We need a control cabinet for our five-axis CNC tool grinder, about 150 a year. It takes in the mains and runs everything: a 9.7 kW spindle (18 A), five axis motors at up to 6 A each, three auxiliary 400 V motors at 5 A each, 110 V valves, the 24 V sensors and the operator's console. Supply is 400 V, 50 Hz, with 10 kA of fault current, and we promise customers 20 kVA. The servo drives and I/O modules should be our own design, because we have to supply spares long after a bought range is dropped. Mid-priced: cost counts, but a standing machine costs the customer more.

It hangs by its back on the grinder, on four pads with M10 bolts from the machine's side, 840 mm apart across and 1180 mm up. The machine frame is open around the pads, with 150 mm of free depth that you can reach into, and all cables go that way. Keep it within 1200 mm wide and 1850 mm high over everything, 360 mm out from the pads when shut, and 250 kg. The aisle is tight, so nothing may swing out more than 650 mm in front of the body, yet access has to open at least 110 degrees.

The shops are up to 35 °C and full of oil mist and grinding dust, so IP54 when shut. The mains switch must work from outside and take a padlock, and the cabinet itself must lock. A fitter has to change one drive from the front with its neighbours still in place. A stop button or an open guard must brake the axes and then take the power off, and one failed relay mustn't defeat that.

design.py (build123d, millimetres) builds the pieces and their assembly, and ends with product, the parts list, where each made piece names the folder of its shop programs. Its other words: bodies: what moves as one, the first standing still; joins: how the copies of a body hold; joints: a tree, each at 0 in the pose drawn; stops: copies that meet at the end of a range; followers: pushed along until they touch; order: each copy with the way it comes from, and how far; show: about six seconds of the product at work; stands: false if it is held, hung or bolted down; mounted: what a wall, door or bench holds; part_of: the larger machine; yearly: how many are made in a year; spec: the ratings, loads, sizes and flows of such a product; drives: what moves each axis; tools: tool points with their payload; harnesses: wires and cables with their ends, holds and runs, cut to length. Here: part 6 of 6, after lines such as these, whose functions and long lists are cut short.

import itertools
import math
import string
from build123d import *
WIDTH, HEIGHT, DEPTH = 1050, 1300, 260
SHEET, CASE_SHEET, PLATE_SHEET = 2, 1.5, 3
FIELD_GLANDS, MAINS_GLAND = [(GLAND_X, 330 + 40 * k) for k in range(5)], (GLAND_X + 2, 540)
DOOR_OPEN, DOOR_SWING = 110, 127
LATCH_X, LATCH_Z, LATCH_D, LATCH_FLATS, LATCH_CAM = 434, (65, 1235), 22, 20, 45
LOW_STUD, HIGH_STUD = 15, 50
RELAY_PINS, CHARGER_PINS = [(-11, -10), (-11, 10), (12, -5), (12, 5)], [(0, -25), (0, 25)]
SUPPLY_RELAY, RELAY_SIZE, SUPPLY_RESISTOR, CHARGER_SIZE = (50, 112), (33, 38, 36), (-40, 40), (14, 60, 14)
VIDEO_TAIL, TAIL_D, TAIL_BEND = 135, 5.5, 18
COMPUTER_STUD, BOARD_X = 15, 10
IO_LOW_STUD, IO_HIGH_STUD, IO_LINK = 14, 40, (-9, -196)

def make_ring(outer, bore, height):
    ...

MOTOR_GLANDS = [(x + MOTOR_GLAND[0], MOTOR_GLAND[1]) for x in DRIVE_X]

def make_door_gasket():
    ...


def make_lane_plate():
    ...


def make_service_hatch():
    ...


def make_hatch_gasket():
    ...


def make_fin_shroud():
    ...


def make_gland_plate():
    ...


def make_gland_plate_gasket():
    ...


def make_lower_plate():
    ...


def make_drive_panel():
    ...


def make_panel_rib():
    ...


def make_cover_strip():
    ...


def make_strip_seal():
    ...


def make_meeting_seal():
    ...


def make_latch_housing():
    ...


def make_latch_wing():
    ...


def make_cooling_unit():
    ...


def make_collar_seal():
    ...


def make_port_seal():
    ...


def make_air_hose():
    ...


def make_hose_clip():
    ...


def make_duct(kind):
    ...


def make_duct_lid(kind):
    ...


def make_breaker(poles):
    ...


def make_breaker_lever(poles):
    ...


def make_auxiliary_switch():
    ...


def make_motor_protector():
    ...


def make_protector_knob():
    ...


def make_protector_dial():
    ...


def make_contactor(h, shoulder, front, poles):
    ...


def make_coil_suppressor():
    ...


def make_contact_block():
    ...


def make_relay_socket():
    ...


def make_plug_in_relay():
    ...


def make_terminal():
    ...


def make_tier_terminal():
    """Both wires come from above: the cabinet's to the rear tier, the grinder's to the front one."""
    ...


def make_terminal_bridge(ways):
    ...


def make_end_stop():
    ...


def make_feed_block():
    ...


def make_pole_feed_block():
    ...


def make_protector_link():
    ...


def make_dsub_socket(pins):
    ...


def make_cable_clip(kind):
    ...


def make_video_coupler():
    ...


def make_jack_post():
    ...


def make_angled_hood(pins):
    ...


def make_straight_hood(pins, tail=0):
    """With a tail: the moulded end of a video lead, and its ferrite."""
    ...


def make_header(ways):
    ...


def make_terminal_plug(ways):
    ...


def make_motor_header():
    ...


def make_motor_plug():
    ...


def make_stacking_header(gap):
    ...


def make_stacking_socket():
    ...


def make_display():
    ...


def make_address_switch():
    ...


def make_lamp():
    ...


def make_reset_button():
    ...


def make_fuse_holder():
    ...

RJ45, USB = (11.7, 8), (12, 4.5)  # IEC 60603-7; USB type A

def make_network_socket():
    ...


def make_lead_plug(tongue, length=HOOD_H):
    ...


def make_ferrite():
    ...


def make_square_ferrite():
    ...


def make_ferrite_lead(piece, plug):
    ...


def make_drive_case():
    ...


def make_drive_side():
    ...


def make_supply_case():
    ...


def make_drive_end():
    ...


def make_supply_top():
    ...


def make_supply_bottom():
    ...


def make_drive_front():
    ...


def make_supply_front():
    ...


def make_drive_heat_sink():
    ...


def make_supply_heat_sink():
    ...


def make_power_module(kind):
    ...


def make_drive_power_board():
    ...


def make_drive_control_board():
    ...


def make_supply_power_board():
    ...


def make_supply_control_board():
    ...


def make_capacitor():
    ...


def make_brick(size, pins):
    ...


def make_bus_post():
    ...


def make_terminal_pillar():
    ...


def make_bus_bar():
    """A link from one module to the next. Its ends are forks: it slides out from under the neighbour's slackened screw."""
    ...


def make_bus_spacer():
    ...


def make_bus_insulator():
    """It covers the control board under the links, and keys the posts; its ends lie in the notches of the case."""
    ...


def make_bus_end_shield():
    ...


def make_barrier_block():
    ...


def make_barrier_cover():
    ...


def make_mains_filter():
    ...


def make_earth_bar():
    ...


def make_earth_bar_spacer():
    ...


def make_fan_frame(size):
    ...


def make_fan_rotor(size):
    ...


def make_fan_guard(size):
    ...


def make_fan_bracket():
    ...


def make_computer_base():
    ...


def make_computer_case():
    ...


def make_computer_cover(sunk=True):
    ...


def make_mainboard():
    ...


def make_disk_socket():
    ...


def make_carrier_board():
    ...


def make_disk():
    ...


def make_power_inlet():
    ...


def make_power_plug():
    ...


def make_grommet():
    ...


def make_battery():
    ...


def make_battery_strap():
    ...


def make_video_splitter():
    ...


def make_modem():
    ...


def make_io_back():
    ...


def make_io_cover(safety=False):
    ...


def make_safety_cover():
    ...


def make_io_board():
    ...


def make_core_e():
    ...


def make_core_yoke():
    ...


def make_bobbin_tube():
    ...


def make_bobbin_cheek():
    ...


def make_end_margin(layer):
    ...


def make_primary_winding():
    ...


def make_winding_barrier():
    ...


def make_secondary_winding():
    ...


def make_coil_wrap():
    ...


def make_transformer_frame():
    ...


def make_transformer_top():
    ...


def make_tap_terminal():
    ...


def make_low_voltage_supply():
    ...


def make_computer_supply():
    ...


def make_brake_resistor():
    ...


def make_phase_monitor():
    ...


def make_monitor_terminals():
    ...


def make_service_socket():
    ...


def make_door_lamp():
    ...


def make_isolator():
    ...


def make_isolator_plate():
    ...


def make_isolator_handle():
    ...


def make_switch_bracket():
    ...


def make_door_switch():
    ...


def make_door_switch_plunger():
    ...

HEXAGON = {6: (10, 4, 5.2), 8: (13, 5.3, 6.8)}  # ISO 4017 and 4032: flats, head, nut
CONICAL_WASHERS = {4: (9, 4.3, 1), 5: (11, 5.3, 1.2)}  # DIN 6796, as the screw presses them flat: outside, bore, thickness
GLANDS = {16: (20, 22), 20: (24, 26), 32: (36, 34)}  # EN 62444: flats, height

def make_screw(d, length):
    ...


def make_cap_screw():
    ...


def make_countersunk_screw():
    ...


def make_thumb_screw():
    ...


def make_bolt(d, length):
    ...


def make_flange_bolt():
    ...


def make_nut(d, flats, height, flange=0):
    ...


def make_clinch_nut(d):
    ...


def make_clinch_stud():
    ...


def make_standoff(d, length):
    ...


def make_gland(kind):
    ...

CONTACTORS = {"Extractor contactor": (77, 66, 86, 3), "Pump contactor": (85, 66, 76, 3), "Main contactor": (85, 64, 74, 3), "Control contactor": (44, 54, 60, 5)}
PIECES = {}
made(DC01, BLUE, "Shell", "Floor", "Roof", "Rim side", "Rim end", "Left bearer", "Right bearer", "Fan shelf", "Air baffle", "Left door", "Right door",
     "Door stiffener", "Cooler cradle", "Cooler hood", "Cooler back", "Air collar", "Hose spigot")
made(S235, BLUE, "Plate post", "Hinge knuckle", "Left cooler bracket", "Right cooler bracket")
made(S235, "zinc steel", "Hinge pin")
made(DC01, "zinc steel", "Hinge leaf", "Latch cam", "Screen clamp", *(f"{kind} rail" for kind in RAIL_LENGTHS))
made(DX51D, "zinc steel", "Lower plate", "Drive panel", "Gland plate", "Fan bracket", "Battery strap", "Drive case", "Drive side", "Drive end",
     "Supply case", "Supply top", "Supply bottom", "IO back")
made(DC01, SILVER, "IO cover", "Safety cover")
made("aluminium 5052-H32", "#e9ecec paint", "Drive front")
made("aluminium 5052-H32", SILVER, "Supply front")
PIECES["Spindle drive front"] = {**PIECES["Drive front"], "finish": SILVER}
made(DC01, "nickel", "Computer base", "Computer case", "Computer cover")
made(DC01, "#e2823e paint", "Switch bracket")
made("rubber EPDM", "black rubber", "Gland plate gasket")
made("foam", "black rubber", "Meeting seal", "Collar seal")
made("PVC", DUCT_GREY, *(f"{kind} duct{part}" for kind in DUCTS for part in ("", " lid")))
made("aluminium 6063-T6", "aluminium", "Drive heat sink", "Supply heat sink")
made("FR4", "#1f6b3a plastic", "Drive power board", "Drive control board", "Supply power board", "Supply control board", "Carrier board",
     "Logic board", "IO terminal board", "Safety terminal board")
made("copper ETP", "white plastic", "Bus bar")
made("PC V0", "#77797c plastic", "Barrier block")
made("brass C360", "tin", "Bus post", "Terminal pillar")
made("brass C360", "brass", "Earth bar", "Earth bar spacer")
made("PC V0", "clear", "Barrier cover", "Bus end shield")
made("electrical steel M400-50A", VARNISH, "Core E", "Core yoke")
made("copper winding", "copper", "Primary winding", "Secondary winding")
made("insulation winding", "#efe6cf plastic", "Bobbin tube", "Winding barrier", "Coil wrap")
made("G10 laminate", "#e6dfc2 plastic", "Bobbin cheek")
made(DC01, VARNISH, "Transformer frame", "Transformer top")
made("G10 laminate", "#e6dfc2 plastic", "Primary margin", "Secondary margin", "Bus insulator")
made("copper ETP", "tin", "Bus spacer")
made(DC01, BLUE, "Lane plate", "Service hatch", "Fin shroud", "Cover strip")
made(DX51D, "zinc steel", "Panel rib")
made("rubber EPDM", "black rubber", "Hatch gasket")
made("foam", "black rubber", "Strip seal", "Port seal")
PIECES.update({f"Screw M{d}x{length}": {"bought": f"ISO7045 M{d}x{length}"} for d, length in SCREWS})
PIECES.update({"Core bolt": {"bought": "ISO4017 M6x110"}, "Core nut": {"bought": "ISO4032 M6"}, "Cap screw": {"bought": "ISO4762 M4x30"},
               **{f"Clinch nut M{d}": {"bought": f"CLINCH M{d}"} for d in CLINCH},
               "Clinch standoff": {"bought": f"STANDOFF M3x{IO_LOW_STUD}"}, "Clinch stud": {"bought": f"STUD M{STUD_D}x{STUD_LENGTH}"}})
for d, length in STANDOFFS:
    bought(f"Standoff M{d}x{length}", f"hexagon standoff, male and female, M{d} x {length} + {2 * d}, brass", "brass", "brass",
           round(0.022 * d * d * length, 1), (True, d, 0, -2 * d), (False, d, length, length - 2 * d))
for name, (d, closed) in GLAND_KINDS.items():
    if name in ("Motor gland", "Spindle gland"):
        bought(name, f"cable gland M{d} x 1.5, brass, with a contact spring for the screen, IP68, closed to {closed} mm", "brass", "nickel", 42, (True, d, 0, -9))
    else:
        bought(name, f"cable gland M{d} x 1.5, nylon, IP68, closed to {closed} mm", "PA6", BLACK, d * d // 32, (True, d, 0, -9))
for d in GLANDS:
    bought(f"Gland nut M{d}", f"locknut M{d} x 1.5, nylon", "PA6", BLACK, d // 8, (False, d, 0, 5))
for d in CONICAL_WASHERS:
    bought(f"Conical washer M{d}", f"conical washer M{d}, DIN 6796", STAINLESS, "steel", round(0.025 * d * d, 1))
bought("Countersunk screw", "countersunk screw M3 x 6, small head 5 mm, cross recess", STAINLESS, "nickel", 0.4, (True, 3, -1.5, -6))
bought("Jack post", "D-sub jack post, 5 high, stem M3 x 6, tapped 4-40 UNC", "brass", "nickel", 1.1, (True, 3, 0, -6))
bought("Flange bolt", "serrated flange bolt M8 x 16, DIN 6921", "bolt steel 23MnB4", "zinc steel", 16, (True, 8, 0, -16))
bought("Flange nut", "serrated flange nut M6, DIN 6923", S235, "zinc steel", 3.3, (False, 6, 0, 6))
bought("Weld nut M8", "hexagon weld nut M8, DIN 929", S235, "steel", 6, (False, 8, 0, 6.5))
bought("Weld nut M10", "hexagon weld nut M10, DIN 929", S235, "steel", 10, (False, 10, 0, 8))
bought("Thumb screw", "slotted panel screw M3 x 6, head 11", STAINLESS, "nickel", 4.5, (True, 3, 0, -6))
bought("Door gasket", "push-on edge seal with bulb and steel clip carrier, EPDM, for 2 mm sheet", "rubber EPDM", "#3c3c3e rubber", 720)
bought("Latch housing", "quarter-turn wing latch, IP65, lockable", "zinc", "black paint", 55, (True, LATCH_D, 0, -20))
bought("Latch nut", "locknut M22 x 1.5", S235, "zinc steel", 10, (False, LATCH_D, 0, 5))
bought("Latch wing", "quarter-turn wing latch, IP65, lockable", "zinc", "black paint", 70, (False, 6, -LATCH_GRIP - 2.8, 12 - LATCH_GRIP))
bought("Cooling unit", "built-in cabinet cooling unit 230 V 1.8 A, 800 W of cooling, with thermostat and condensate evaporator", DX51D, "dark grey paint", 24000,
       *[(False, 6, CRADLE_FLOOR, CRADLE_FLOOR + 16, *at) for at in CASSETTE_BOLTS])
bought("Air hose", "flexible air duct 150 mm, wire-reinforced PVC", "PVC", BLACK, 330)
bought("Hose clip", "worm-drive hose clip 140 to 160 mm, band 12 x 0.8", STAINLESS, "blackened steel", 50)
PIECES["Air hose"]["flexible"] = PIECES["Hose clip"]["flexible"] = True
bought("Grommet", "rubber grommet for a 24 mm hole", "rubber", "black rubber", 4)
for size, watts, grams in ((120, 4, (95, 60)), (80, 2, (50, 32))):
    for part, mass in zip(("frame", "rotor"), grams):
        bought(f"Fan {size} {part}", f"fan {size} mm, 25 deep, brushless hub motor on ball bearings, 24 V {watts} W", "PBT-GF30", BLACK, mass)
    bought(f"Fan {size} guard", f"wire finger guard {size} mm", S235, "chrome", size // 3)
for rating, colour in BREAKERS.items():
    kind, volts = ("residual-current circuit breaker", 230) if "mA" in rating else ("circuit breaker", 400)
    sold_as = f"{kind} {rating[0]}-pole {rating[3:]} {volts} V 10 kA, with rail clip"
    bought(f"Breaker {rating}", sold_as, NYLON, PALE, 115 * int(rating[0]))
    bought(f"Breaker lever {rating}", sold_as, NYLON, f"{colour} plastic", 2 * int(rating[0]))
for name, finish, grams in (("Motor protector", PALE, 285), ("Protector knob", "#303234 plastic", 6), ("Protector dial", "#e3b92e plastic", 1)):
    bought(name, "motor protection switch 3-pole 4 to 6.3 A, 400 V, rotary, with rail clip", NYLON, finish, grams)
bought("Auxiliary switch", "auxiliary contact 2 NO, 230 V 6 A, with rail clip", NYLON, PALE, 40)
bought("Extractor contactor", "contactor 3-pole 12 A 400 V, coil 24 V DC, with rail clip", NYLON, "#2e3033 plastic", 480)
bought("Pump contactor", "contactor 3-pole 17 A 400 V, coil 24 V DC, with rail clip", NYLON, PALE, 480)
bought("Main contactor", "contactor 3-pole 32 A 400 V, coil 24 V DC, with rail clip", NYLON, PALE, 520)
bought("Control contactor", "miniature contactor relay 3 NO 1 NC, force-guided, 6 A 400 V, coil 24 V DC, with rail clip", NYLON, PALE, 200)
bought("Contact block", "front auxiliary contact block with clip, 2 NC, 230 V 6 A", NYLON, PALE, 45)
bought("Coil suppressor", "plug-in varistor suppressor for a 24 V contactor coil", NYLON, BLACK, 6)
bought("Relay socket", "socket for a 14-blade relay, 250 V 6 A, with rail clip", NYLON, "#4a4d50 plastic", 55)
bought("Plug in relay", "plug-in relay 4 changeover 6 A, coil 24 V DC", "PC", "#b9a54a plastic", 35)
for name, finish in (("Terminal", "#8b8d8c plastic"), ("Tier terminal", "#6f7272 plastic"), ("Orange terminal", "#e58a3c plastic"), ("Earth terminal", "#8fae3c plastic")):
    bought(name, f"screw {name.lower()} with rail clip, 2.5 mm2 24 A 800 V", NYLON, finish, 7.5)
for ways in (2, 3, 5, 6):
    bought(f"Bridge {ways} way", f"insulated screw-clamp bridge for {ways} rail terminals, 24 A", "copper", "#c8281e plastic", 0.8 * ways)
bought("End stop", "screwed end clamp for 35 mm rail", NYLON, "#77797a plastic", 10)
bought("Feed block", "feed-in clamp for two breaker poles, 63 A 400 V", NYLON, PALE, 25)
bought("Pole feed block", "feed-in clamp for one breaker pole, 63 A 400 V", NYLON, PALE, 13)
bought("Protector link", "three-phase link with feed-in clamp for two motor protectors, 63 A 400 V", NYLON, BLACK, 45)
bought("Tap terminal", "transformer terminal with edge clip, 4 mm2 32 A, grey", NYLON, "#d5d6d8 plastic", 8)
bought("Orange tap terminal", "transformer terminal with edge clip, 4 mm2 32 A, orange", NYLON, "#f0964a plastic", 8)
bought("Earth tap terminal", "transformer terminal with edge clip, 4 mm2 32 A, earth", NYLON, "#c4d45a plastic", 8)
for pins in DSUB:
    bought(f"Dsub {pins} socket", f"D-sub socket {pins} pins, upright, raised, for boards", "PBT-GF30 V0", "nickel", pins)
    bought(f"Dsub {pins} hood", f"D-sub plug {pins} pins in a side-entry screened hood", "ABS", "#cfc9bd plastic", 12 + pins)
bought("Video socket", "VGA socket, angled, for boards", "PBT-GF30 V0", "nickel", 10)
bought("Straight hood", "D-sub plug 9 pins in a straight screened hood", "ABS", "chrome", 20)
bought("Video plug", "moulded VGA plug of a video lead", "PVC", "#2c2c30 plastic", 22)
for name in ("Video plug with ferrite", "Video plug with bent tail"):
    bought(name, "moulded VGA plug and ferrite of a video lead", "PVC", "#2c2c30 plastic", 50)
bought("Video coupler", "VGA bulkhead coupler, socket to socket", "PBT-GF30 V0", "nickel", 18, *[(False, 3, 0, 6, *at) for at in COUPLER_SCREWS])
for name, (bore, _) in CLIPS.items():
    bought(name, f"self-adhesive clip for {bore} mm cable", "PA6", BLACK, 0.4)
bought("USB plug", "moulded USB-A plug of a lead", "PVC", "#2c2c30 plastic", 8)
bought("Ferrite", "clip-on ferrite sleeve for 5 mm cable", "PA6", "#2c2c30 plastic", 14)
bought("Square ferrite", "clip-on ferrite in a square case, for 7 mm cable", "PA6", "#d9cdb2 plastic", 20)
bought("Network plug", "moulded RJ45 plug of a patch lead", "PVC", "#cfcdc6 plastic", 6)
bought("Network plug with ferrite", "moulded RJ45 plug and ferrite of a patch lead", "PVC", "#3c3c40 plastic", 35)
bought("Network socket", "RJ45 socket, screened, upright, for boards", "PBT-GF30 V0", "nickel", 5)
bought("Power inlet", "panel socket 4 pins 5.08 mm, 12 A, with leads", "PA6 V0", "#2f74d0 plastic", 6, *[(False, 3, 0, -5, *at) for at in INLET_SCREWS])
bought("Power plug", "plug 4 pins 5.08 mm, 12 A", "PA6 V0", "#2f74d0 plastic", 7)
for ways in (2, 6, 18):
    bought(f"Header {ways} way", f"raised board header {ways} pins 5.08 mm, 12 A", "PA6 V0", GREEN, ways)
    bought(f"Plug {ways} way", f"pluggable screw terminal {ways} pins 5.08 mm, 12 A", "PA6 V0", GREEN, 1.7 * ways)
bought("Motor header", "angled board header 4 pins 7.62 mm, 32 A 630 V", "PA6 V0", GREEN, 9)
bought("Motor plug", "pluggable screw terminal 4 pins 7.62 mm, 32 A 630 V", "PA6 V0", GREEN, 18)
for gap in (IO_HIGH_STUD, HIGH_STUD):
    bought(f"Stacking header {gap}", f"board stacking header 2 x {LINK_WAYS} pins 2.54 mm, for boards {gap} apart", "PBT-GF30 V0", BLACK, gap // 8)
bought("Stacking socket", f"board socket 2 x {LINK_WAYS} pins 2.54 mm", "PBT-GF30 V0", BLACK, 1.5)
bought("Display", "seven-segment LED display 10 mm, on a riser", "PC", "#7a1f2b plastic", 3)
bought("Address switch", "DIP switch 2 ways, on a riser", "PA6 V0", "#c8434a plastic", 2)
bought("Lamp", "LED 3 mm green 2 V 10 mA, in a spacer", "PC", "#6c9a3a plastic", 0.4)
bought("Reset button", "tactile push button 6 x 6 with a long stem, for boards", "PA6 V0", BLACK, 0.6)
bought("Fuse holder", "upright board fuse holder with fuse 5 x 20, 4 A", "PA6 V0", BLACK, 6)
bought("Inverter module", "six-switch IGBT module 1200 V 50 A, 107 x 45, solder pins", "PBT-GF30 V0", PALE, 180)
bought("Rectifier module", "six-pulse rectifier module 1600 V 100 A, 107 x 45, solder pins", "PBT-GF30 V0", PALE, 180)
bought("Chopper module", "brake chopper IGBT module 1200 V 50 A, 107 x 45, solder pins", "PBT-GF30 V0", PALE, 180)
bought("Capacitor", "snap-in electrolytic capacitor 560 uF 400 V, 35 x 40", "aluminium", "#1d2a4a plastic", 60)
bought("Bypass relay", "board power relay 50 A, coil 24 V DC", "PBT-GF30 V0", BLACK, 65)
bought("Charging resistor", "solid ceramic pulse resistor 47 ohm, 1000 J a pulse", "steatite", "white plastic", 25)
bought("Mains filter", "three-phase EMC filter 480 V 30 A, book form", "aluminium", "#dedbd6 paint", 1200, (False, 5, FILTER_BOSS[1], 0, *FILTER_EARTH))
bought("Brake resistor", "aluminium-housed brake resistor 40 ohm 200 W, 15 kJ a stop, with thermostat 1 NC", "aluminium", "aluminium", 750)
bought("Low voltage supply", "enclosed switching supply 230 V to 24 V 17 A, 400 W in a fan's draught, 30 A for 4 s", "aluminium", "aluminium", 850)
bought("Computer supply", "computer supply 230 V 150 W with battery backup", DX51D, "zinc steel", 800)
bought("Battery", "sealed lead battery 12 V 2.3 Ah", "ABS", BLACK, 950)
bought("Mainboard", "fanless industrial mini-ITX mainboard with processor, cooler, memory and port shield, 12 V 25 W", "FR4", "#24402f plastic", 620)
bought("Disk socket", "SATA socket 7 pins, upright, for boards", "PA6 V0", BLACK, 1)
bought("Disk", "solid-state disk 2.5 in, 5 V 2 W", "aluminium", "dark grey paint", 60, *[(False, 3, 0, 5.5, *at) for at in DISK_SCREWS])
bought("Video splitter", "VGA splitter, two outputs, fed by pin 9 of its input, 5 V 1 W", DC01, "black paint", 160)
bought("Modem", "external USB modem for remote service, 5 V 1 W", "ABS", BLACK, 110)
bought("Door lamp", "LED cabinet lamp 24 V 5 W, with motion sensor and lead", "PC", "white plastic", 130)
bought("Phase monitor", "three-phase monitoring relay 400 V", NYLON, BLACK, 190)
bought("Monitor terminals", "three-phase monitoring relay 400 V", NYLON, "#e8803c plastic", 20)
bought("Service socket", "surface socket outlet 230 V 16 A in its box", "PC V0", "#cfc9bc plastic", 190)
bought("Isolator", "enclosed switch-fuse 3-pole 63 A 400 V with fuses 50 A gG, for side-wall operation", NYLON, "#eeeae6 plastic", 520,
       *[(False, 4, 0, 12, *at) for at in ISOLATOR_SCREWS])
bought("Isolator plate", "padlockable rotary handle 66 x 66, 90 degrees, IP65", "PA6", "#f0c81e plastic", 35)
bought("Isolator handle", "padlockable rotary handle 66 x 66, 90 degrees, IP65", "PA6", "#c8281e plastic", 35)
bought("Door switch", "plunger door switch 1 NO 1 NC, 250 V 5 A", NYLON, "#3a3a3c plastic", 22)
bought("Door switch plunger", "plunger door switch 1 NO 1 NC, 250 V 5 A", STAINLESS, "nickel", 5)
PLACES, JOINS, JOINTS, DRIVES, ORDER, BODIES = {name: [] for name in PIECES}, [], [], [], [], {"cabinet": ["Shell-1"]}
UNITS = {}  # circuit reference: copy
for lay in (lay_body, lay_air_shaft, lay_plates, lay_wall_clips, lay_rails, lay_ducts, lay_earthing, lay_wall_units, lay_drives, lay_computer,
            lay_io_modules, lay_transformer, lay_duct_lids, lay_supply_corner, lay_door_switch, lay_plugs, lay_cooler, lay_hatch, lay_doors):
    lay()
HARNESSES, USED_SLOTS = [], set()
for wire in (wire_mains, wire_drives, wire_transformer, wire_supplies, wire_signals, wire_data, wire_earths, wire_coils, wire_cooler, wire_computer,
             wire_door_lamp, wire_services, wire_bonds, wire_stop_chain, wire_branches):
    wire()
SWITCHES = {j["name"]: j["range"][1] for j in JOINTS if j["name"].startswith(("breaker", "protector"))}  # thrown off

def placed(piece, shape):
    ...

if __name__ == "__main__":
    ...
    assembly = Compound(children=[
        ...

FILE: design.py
        *placed("Lower plate", make_lower_plate()),  # Lower plate
        *placed("Drive panel", make_drive_panel()),  # Drive panel
        *placed("Gland plate", make_gland_plate()),  # Gland plate
        *placed("Fan bracket", make_fan_bracket()),  # Fan bracket
        *placed("Battery strap", make_battery_strap()),  # Battery strap
        *placed("Drive case", make_drive_case()),  # Drive case
        *placed("Drive side", make_drive_side()),  # Drive side
        *placed("Drive end", make_drive_end()),  # Drive end
        *placed("Supply case", make_supply_case()),  # Supply case
        *placed("Supply top", make_supply_top()),  # Supply top
        *placed("Supply bottom", make_supply_bottom()),  # Supply bottom
        *placed("IO back", make_io_back()),  # IO back
        *placed("IO cover", make_io_cover()),  # IO cover
        *placed("Safety cover", make_safety_cover()),  # Safety cover
        *placed("Drive front", make_drive_front()),  # Drive front
        *placed("Spindle drive front", make_drive_front()),  # Spindle drive front
        *placed("Supply front", make_supply_front()),  # Supply front
        *placed("Computer base", make_computer_base()),  # Computer base
        *placed("Computer case", make_computer_case()),  # Computer case
        *placed("Computer cover", make_computer_cover()),  # Computer cover
        *placed("Switch bracket", make_switch_bracket()),  # Switch bracket
        *placed("Gland plate gasket", make_gland_plate_gasket()),  # Gland plate gasket
        *placed("Meeting seal", make_meeting_seal()),  # Meeting seal
        *placed("Collar seal", make_collar_seal()),  # Collar seal
        *placed("Top duct", make_duct("Top")),  # Top duct
        *placed("Top duct lid", make_duct_lid("Top")),  # Top duct lid
        *placed("Side duct", make_duct("Side")),  # Side duct
        *placed("Side duct lid", make_duct_lid("Side")),  # Side duct lid
        *placed("Middle duct", make_duct("Middle")),  # Middle duct
        *placed("Middle duct lid", make_duct_lid("Middle")),  # Middle duct lid
        *placed("Upright duct", make_duct("Upright")),  # Upright duct
        *placed("Upright duct lid", make_duct_lid("Upright")),  # Upright duct lid
        *placed("Bottom duct", make_duct("Bottom")),  # Bottom duct
        *placed("Bottom duct lid", make_duct_lid("Bottom")),  # Bottom duct lid
        *placed("Short duct", make_duct("Short")),  # Short duct
        *placed("Short duct lid", make_duct_lid("Short")),  # Short duct lid
        *placed("Drive heat sink", make_drive_heat_sink()),  # Drive heat sink
        *placed("Supply heat sink", make_supply_heat_sink()),  # Supply heat sink
        *placed("Drive power board", make_drive_power_board()),  # Drive power board
        *placed("Drive control board", make_drive_control_board()),  # Drive control board
        *placed("Supply power board", make_supply_power_board()),  # Supply power board
        *placed("Supply control board", make_supply_control_board()),  # Supply control board
        *placed("Carrier board", make_carrier_board()),  # Carrier board
        *placed("Logic board", make_io_board()),  # Logic board
        *placed("IO terminal board", make_io_board()),  # IO terminal board
        *placed("Safety terminal board", make_io_board()),  # Safety terminal board
        *placed("Bus bar", make_bus_bar()),  # Bus bar
        *placed("Bus post", make_bus_post()),  # Bus post
        *placed("Terminal pillar", make_terminal_pillar()),  # Terminal pillar
        *placed("Earth bar", make_earth_bar()),  # Earth bar
        *placed("Earth bar spacer", make_earth_bar_spacer()),  # Earth bar spacer
        *placed("Barrier cover", make_barrier_cover()),  # Barrier cover
        *placed("Bus end shield", make_bus_end_shield()),  # Bus end shield
        *placed("Core E", make_core_e()),  # Core E
        *placed("Core yoke", make_core_yoke()),  # Core yoke
        *placed("Primary winding", make_primary_winding()),  # Primary winding
        *placed("Secondary winding", make_secondary_winding()),  # Secondary winding
        *placed("Bobbin tube", make_bobbin_tube()),  # Bobbin tube
        *placed("Winding barrier", make_winding_barrier()),  # Winding barrier
        *placed("Coil wrap", make_coil_wrap()),  # Coil wrap
        *placed("Bobbin cheek", make_bobbin_cheek()),  # Bobbin cheek
        *placed("Transformer frame", make_transformer_frame()),  # Transformer frame
        *placed("Transformer top", make_transformer_top()),  # Transformer top
        *placed("Primary margin", make_end_margin("primary")),  # Primary margin
        *placed("Secondary margin", make_end_margin("secondary")),  # Secondary margin
        *placed("Bus insulator", make_bus_insulator()),  # Bus insulator
        *placed("Bus spacer", make_bus_spacer()),  # Bus spacer
        *placed("Lane plate", make_lane_plate()),  # Lane plate
        *placed("Service hatch", make_service_hatch()),  # Service hatch
        *placed("Fin shroud", make_fin_shroud()),  # Fin shroud
        *placed("Cover strip", make_cover_strip()),  # Cover strip
        *placed("Panel rib", make_panel_rib()),  # Panel rib
        *placed("Hatch gasket", make_hatch_gasket()),  # Hatch gasket
        *placed("Strip seal", make_strip_seal()),  # Strip seal
        *placed("Port seal", make_port_seal()),  # Port seal
        *placed("Screw M3x6", make_screw(3, 6)),  # Screw M3x6
        *placed("Screw M3x20", make_screw(3, 20)),  # Screw M3x20
        *placed("Screw M3x25", make_screw(3, 25)),  # Screw M3x25
        *placed("Screw M3x30", make_screw(3, 30)),  # Screw M3x30
        *placed("Screw M4x6", make_screw(4, 6)),  # Screw M4x6
        *placed("Screw M4x12", make_screw(4, 12)),  # Screw M4x12
        *placed("Screw M4x16", make_screw(4, 16)),  # Screw M4x16
        *placed("Screw M4x35", make_screw(4, 35)),  # Screw M4x35
        *placed("Screw M5x8", make_screw(5, 8)),  # Screw M5x8
        *placed("Screw M5x10", make_screw(5, 10)),  # Screw M5x10
        *placed("Screw M5x12", make_screw(5, 12)),  # Screw M5x12
        *placed("Screw M5x20", make_screw(5, 20)),  # Screw M5x20
        *placed("Screw M6x12", make_screw(6, 12)),  # Screw M6x12
        *placed("Screw M6x16", make_screw(6, 16)),  # Screw M6x16
        *placed("Cap screw", make_cap_screw()),  # Cap screw
        *placed("Countersunk screw", make_countersunk_screw()),  # Countersunk screw
        *placed("Jack post", make_jack_post()),  # Jack post
        *placed("Conical washer M4", make_ring(*CONICAL_WASHERS[4])),  # Conical washer M4
        *placed("Conical washer M5", make_ring(*CONICAL_WASHERS[5])),  # Conical washer M5
        *placed("Clinch nut M3", make_clinch_nut(3)),  # Clinch nut M3
        *placed("Flange bolt", make_flange_bolt()),  # Flange bolt
        *placed("Core bolt", make_bolt(6, 110)),  # Core bolt
        *placed("Core nut", make_nut(6, HEXAGON[6][0], HEXAGON[6][2])),  # Core nut
        *placed("Clinch nut M4", make_clinch_nut(4)),  # Clinch nut M4
        *placed("Clinch nut M5", make_clinch_nut(5)),  # Clinch nut M5
        *placed("Clinch nut M6", make_clinch_nut(6)),  # Clinch nut M6
        *placed("Clinch standoff", make_ring(4.2, 3, IO_LOW_STUD)),  # Clinch standoff
        *placed("Clinch stud", make_clinch_stud()),  # Clinch stud
        *placed("Standoff M3x15", make_standoff(3, COMPUTER_STUD)),  # Standoff M3x15
        *placed("Standoff M3x40", make_standoff(3, 40)),  # Standoff M3x40
        *placed("Standoff M4x15", make_standoff(4, 15)),  # Standoff M4x15
        *placed("Standoff M4x50", make_standoff(4, 50)),  # Standoff M4x50
        *placed("Gland M16", make_gland("Gland M16")),  # Gland M16
        *placed("Gland nut M16", make_nut(16, GLANDS[16][0], 5)),  # Gland nut M16
        *placed("Gland M20", make_gland("Gland M20")),  # Gland M20
        *placed("Gland nut M20", make_nut(20, GLANDS[20][0], 5)),  # Gland nut M20
        *placed("Gland M32", make_gland("Gland M32")),  # Gland M32
        *placed("Gland nut M32", make_nut(32, GLANDS[32][0], 5)),  # Gland nut M32
        *placed("Data gland", make_gland("Data gland")),  # Data gland
        *placed("Signal gland", make_gland("Signal gland")),  # Signal gland
        *placed("Motor gland", make_gland("Motor gland")),  # Motor gland
        *placed("Spindle gland", make_gland("Spindle gland")),  # Spindle gland
        *placed("Flange nut", make_nut(6, 10, 6, flange=14.2)),  # Flange nut
        *placed("Weld nut M8", make_nut(8, 14, 6.5)),  # Weld nut M8
        *placed("Weld nut M10", make_nut(10, 17, 8)),  # Weld nut M10
        *placed("Thumb screw", make_thumb_screw()),  # Thumb screw
        *placed("Door gasket", make_door_gasket()),  # Door gasket
        *placed("Latch housing", make_latch_housing()),  # Latch housing
        *placed("Latch nut", make_nut(LATCH_D, 27, 5)),  # Latch nut
        *placed("Latch wing", make_latch_wing()),  # Latch wing
        *placed("Cooling unit", make_cooling_unit()),  # Cooling unit
        *placed("Air hose", make_air_hose()),  # Air hose
        *placed("Hose clip", make_hose_clip()),  # Hose clip
        *placed("Grommet", make_grommet()),  # Grommet
        *placed("Fan 120 frame", make_fan_frame(120)),  # Fan 120 frame
        *placed("Fan 120 rotor", make_fan_rotor(120)),  # Fan 120 rotor
        *placed("Fan 120 guard", make_fan_guard(120)),  # Fan 120 guard
        *placed("Fan 80 frame", make_fan_frame(80)),  # Fan 80 frame
        *placed("Fan 80 rotor", make_fan_rotor(80)),  # Fan 80 rotor
        *placed("Fan 80 guard", make_fan_guard(80)),  # Fan 80 guard
        *placed("Breaker 3P C25", make_breaker(3)),  # Breaker 3P C25
        *placed("Breaker lever 3P C25", make_breaker_lever(3)),  # Breaker lever 3P C25
        *placed("Breaker 1P S10", make_breaker(1)),  # Breaker 1P S10
        *placed("Breaker lever 1P S10", make_breaker_lever(1)),  # Breaker lever 1P S10
        *placed("Breaker 2P C4", make_breaker(2)),  # Breaker 2P C4
        *placed("Breaker lever 2P C4", make_breaker_lever(2)),  # Breaker lever 2P C4
        *placed("Breaker 1P C4", make_breaker(1)),  # Breaker 1P C4
        *placed("Breaker lever 1P C4", make_breaker_lever(1)),  # Breaker lever 1P C4
        *placed("Breaker 2P C2", make_breaker(2)),  # Breaker 2P C2
        *placed("Breaker lever 2P C2", make_breaker_lever(2)),  # Breaker lever 2P C2
        *placed("Breaker 2P C2 30mA", make_breaker(2)),  # Breaker 2P C2 30mA
        *placed("Breaker lever 2P C2 30mA", make_breaker_lever(2)),  # Breaker lever 2P C2 30mA
        *placed("Breaker 1P Z6", make_breaker(1)),  # Breaker 1P Z6
        *placed("Breaker lever 1P Z6", make_breaker_lever(1)),  # Breaker lever 1P Z6
        *placed("Breaker 1P Z4", make_breaker(1)),  # Breaker 1P Z4
        *placed("Breaker lever 1P Z4", make_breaker_lever(1)),  # Breaker lever 1P Z4
        *placed("Breaker 1P Z2", make_breaker(1)),  # Breaker 1P Z2
        *placed("Breaker lever 1P Z2", make_breaker_lever(1)),  # Breaker lever 1P Z2
        *placed("Motor protector", make_motor_protector()),  # Motor protector
        *placed("Protector knob", make_protector_knob()),  # Protector knob
        *placed("Protector dial", make_protector_dial()),  # Protector dial
        *placed("Auxiliary switch", make_auxiliary_switch()),  # Auxiliary switch
        *placed("Extractor contactor", make_contactor(*CONTACTORS["Extractor contactor"])),  # Extractor contactor
        *placed("Pump contactor", make_contactor(*CONTACTORS["Pump contactor"])),  # Pump contactor
        *placed("Main contactor", make_contactor(*CONTACTORS["Main contactor"])),  # Main contactor
        *placed("Control contactor", make_contactor(*CONTACTORS["Control contactor"])),  # Control contactor
        *placed("Contact block", make_contact_block()),  # Contact block
        *placed("Coil suppressor", make_coil_suppressor()),  # Coil suppressor
        *placed("Relay socket", make_relay_socket()),  # Relay socket
        *placed("Plug in relay", make_plug_in_relay()),  # Plug in relay
        *placed("Terminal", make_terminal()),  # Terminal
        *placed("Tier terminal", make_tier_terminal()),  # Tier terminal
        *placed("Orange terminal", make_terminal()),  # Orange terminal
        *placed("Earth terminal", make_terminal()),  # Earth terminal
        *placed("Bridge 2 way", make_terminal_bridge(2)),  # Bridge 2 way
        *placed("Bridge 3 way", make_terminal_bridge(3)),  # Bridge 3 way
        *placed("Bridge 5 way", make_terminal_bridge(5)),  # Bridge 5 way
        *placed("Bridge 6 way", make_terminal_bridge(6)),  # Bridge 6 way
        *placed("End stop", make_end_stop()),  # End stop
        *placed("Feed block", make_feed_block()),  # Feed block
        *placed("Pole feed block", make_pole_feed_block()),  # Pole feed block
        *placed("Protector link", make_protector_link()),  # Protector link
        *placed("Tap terminal", make_tap_terminal()),  # Tap terminal
        *placed("Orange tap terminal", make_tap_terminal()),  # Orange tap terminal
        *placed("Earth tap terminal", make_tap_terminal()),  # Earth tap terminal
        *placed("Dsub 9 socket", make_dsub_socket(9)),  # Dsub 9 socket
        *placed("Dsub 9 hood", make_angled_hood(9)),  # Dsub 9 hood
        *placed("Dsub 15 socket", make_dsub_socket(15)),  # Dsub 15 socket
        *placed("Dsub 15 hood", make_angled_hood(15)),  # Dsub 15 hood
        *placed("Straight hood", make_straight_hood(9)),  # Straight hood
        *placed("Video socket", make_dsub_socket(9)),  # Video socket
        *placed("Video plug", make_straight_hood(9)),  # Video plug
        *placed("Video plug with ferrite", make_straight_hood(9, VIDEO_TAIL)),  # Video plug with ferrite
        *placed("Video plug with bent tail", make_ferrite_lead("Video plug with bent tail", make_straight_hood(9))),  # Video plug with bent tail
        *placed("Video coupler", make_video_coupler()),  # Video coupler
        *placed("Cable clip", make_cable_clip("Cable clip")),  # Cable clip
        *placed("Earth clip", make_cable_clip("Earth clip")),  # Earth clip
        *placed("USB plug", make_lead_plug(USB)),  # USB plug
        *placed("Ferrite", make_ferrite()),  # Ferrite
        *placed("Square ferrite", make_square_ferrite()),  # Square ferrite
        *placed("Network plug", make_lead_plug(RJ45)),  # Network plug
        *placed("Network plug with ferrite", make_ferrite_lead("Network plug with ferrite", make_lead_plug(RJ45, 21))),  # Network plug with ferrite
        *placed("Network socket", make_network_socket()),  # Network socket
        *placed("Power inlet", make_power_inlet()),  # Power inlet
        *placed("Power plug", make_power_plug()),  # Power plug
        *placed("Header 2 way", make_header(2)),  # Header 2 way
        *placed("Plug 2 way", make_terminal_plug(2)),  # Plug 2 way
        *placed("Header 6 way", make_header(6)),  # Header 6 way
        *placed("Plug 6 way", make_terminal_plug(6)),  # Plug 6 way
        *placed("Header 18 way", make_header(18)),  # Header 18 way
        *placed("Plug 18 way", make_terminal_plug(18)),  # Plug 18 way
        *placed("Motor header", make_motor_header()),  # Motor header
        *placed("Motor plug", make_motor_plug()),  # Motor plug
        *placed("Stacking header 40", make_stacking_header(IO_HIGH_STUD)),  # Stacking header 40
        *placed("Stacking header 50", make_stacking_header(HIGH_STUD)),  # Stacking header 50
        *placed("Stacking socket", make_stacking_socket()),  # Stacking socket
        *placed("Display", make_display()),  # Display
        *placed("Address switch", make_address_switch()),  # Address switch
        *placed("Lamp", make_lamp()),  # Lamp
        *placed("Reset button", make_reset_button()),  # Reset button
        *placed("Fuse holder", make_fuse_holder()),  # Fuse holder
        *placed("Inverter module", make_power_module("Inverter")),  # Inverter module
        *placed("Rectifier module", make_power_module("Rectifier")),  # Rectifier module
        *placed("Chopper module", make_power_module("Chopper")),  # Chopper module
        *placed("Capacitor", make_capacitor()),  # Capacitor
        *placed("Bypass relay", make_brick(RELAY_SIZE, RELAY_PINS)),  # Bypass relay
        *placed("Charging resistor", make_brick(CHARGER_SIZE, CHARGER_PINS)),  # Charging resistor
        *placed("Barrier block", make_barrier_block()),  # Barrier block
        *placed("Mains filter", make_mains_filter()),  # Mains filter
        *placed("Brake resistor", make_brake_resistor()),  # Brake resistor
        *placed("Low voltage supply", make_low_voltage_supply()),  # Low voltage supply
        *placed("Computer supply", make_computer_supply()),  # Computer supply
        *placed("Battery", make_battery()),  # Battery
        *placed("Mainboard", make_mainboard()),  # Mainboard
        *placed("Disk socket", make_disk_socket()),  # Disk socket
        *placed("Disk", make_disk()),  # Disk
        *placed("Video splitter", make_video_splitter()),  # Video splitter
        *placed("Modem", make_modem()),  # Modem
        *placed("Door lamp", make_door_lamp()),  # Door lamp
        *placed("Phase monitor", make_phase_monitor()),  # Phase monitor
        *placed("Monitor terminals", make_monitor_terminals()),  # Monitor terminals
        *placed("Service socket", make_service_socket()),  # Service socket
        *placed("Isolator", make_isolator()),  # Isolator
        *placed("Isolator plate", make_isolator_plate()),  # Isolator plate
        *placed("Isolator handle", make_isolator_handle()),  # Isolator handle
        *placed("Door switch", make_door_switch()),  # Door switch
        *placed("Door switch plunger", make_door_switch_plunger()),  # Door switch plunger
    ])

product = {
    "name": "CNC tool grinder control cabinet",
    "yearly": 150,
    "part_of": "five-axis CNC tool grinder",
    "stands": False,
    "mounted": ["Shell-1"],
    "pieces": PIECES,
    "bodies": BODIES,
    "joins": JOINS,
    "joints": JOINTS,
    "stops": [{"joint": "left door", "at": DOOR_OPEN - DOOR_SWING, "between": ["Left door-1", "Hinge leaf-1"]},
              {"joint": "right door", "at": DOOR_OPEN - DOOR_SWING, "between": ["Right door-1", "Hinge leaf-3"]},
              {"joint": "left door", "at": DOOR_OPEN, "between": ["Left door-1", "Door gasket-1"]},
              {"joint": "right door", "at": DOOR_OPEN, "between": ["Right door-1", "Door gasket-1"]},
              *({"joint": f"{name} latch", "at": at, "between": [f"Latch wing-{k}", f"Latch housing-{k}"]} for k, name in enumerate(("lower", "upper"), 1) for at in (0, 90))],
    "followers": [{"joint": "door switch", "between": ["Door switch plunger-1", "Left door-1"], "toward": -1}],
    "drives": DRIVES,
    "harnesses": HARNESSES,
    "order": ORDER,
    "show": [{"move": SWITCHES, "seconds": 0.5},
             {"move": dict.fromkeys(SWITCHES, 0), "seconds": 0.5},
             {"move": {"isolator": 90}, "seconds": 0.4},
             {"move": {drive["joint"]: 1080 for drive in DRIVES}, "seconds": 1.2, "steady": True},
             {"move": {"right door": DOOR_OPEN}, "seconds": 1},
             {"move": {"left door": DOOR_OPEN}, "seconds": 1},
             {"move": {"lower latch": 90, "upper latch": 90}, "seconds": 0.5},
             {"move": {"lower latch": 0, "upper latch": 0, "isolator": 0}, "seconds": 0.5},
             {"move": {"left door": 0}, "seconds": 0.8},
             {"move": {"right door": 0}, "seconds": 0.8}],
    "spec": {"grams": 215000,
             "amps": 29,
             "volts": 400, "hz": 50, "ka": 10, "watts_lost": 650, "cooling": "closed-loop roof cooler", "ip": "IP54",
             "mates": [["Long rail-1", "DIN rail"], ["Centre rail-1", "DIN rail"], ["Row rail-1", "DIN rail"], ["Short rail-1", "DIN rail"],
                       [UNITS["F1"], "DIN foot"], [UNITS["Q1"], "DIN foot"],
                       ["Shell-1", "gland hole M32", [MAINS_GLAND[0], DEPTH, MAINS_GLAND[1]], [0, 1, 0]],
                       ["Gland plate-1", "gland hole M20", [MOTOR_GLANDS[0][0], DEPTH + 2 * SHEET, MOTOR_GLANDS[0][1]], [0, 1, 0]],
                       [UNITS["left earth"], "stud M6"]],
             "swap": {"pull": [0, -1, 0], "grip": "Drive case-2", "live": False, "tools": True,
                      "release": "thumb screws of its front and its neighbours', plugs, ribbons, earth nuts, its four bus links and two fixing screws"}},
}
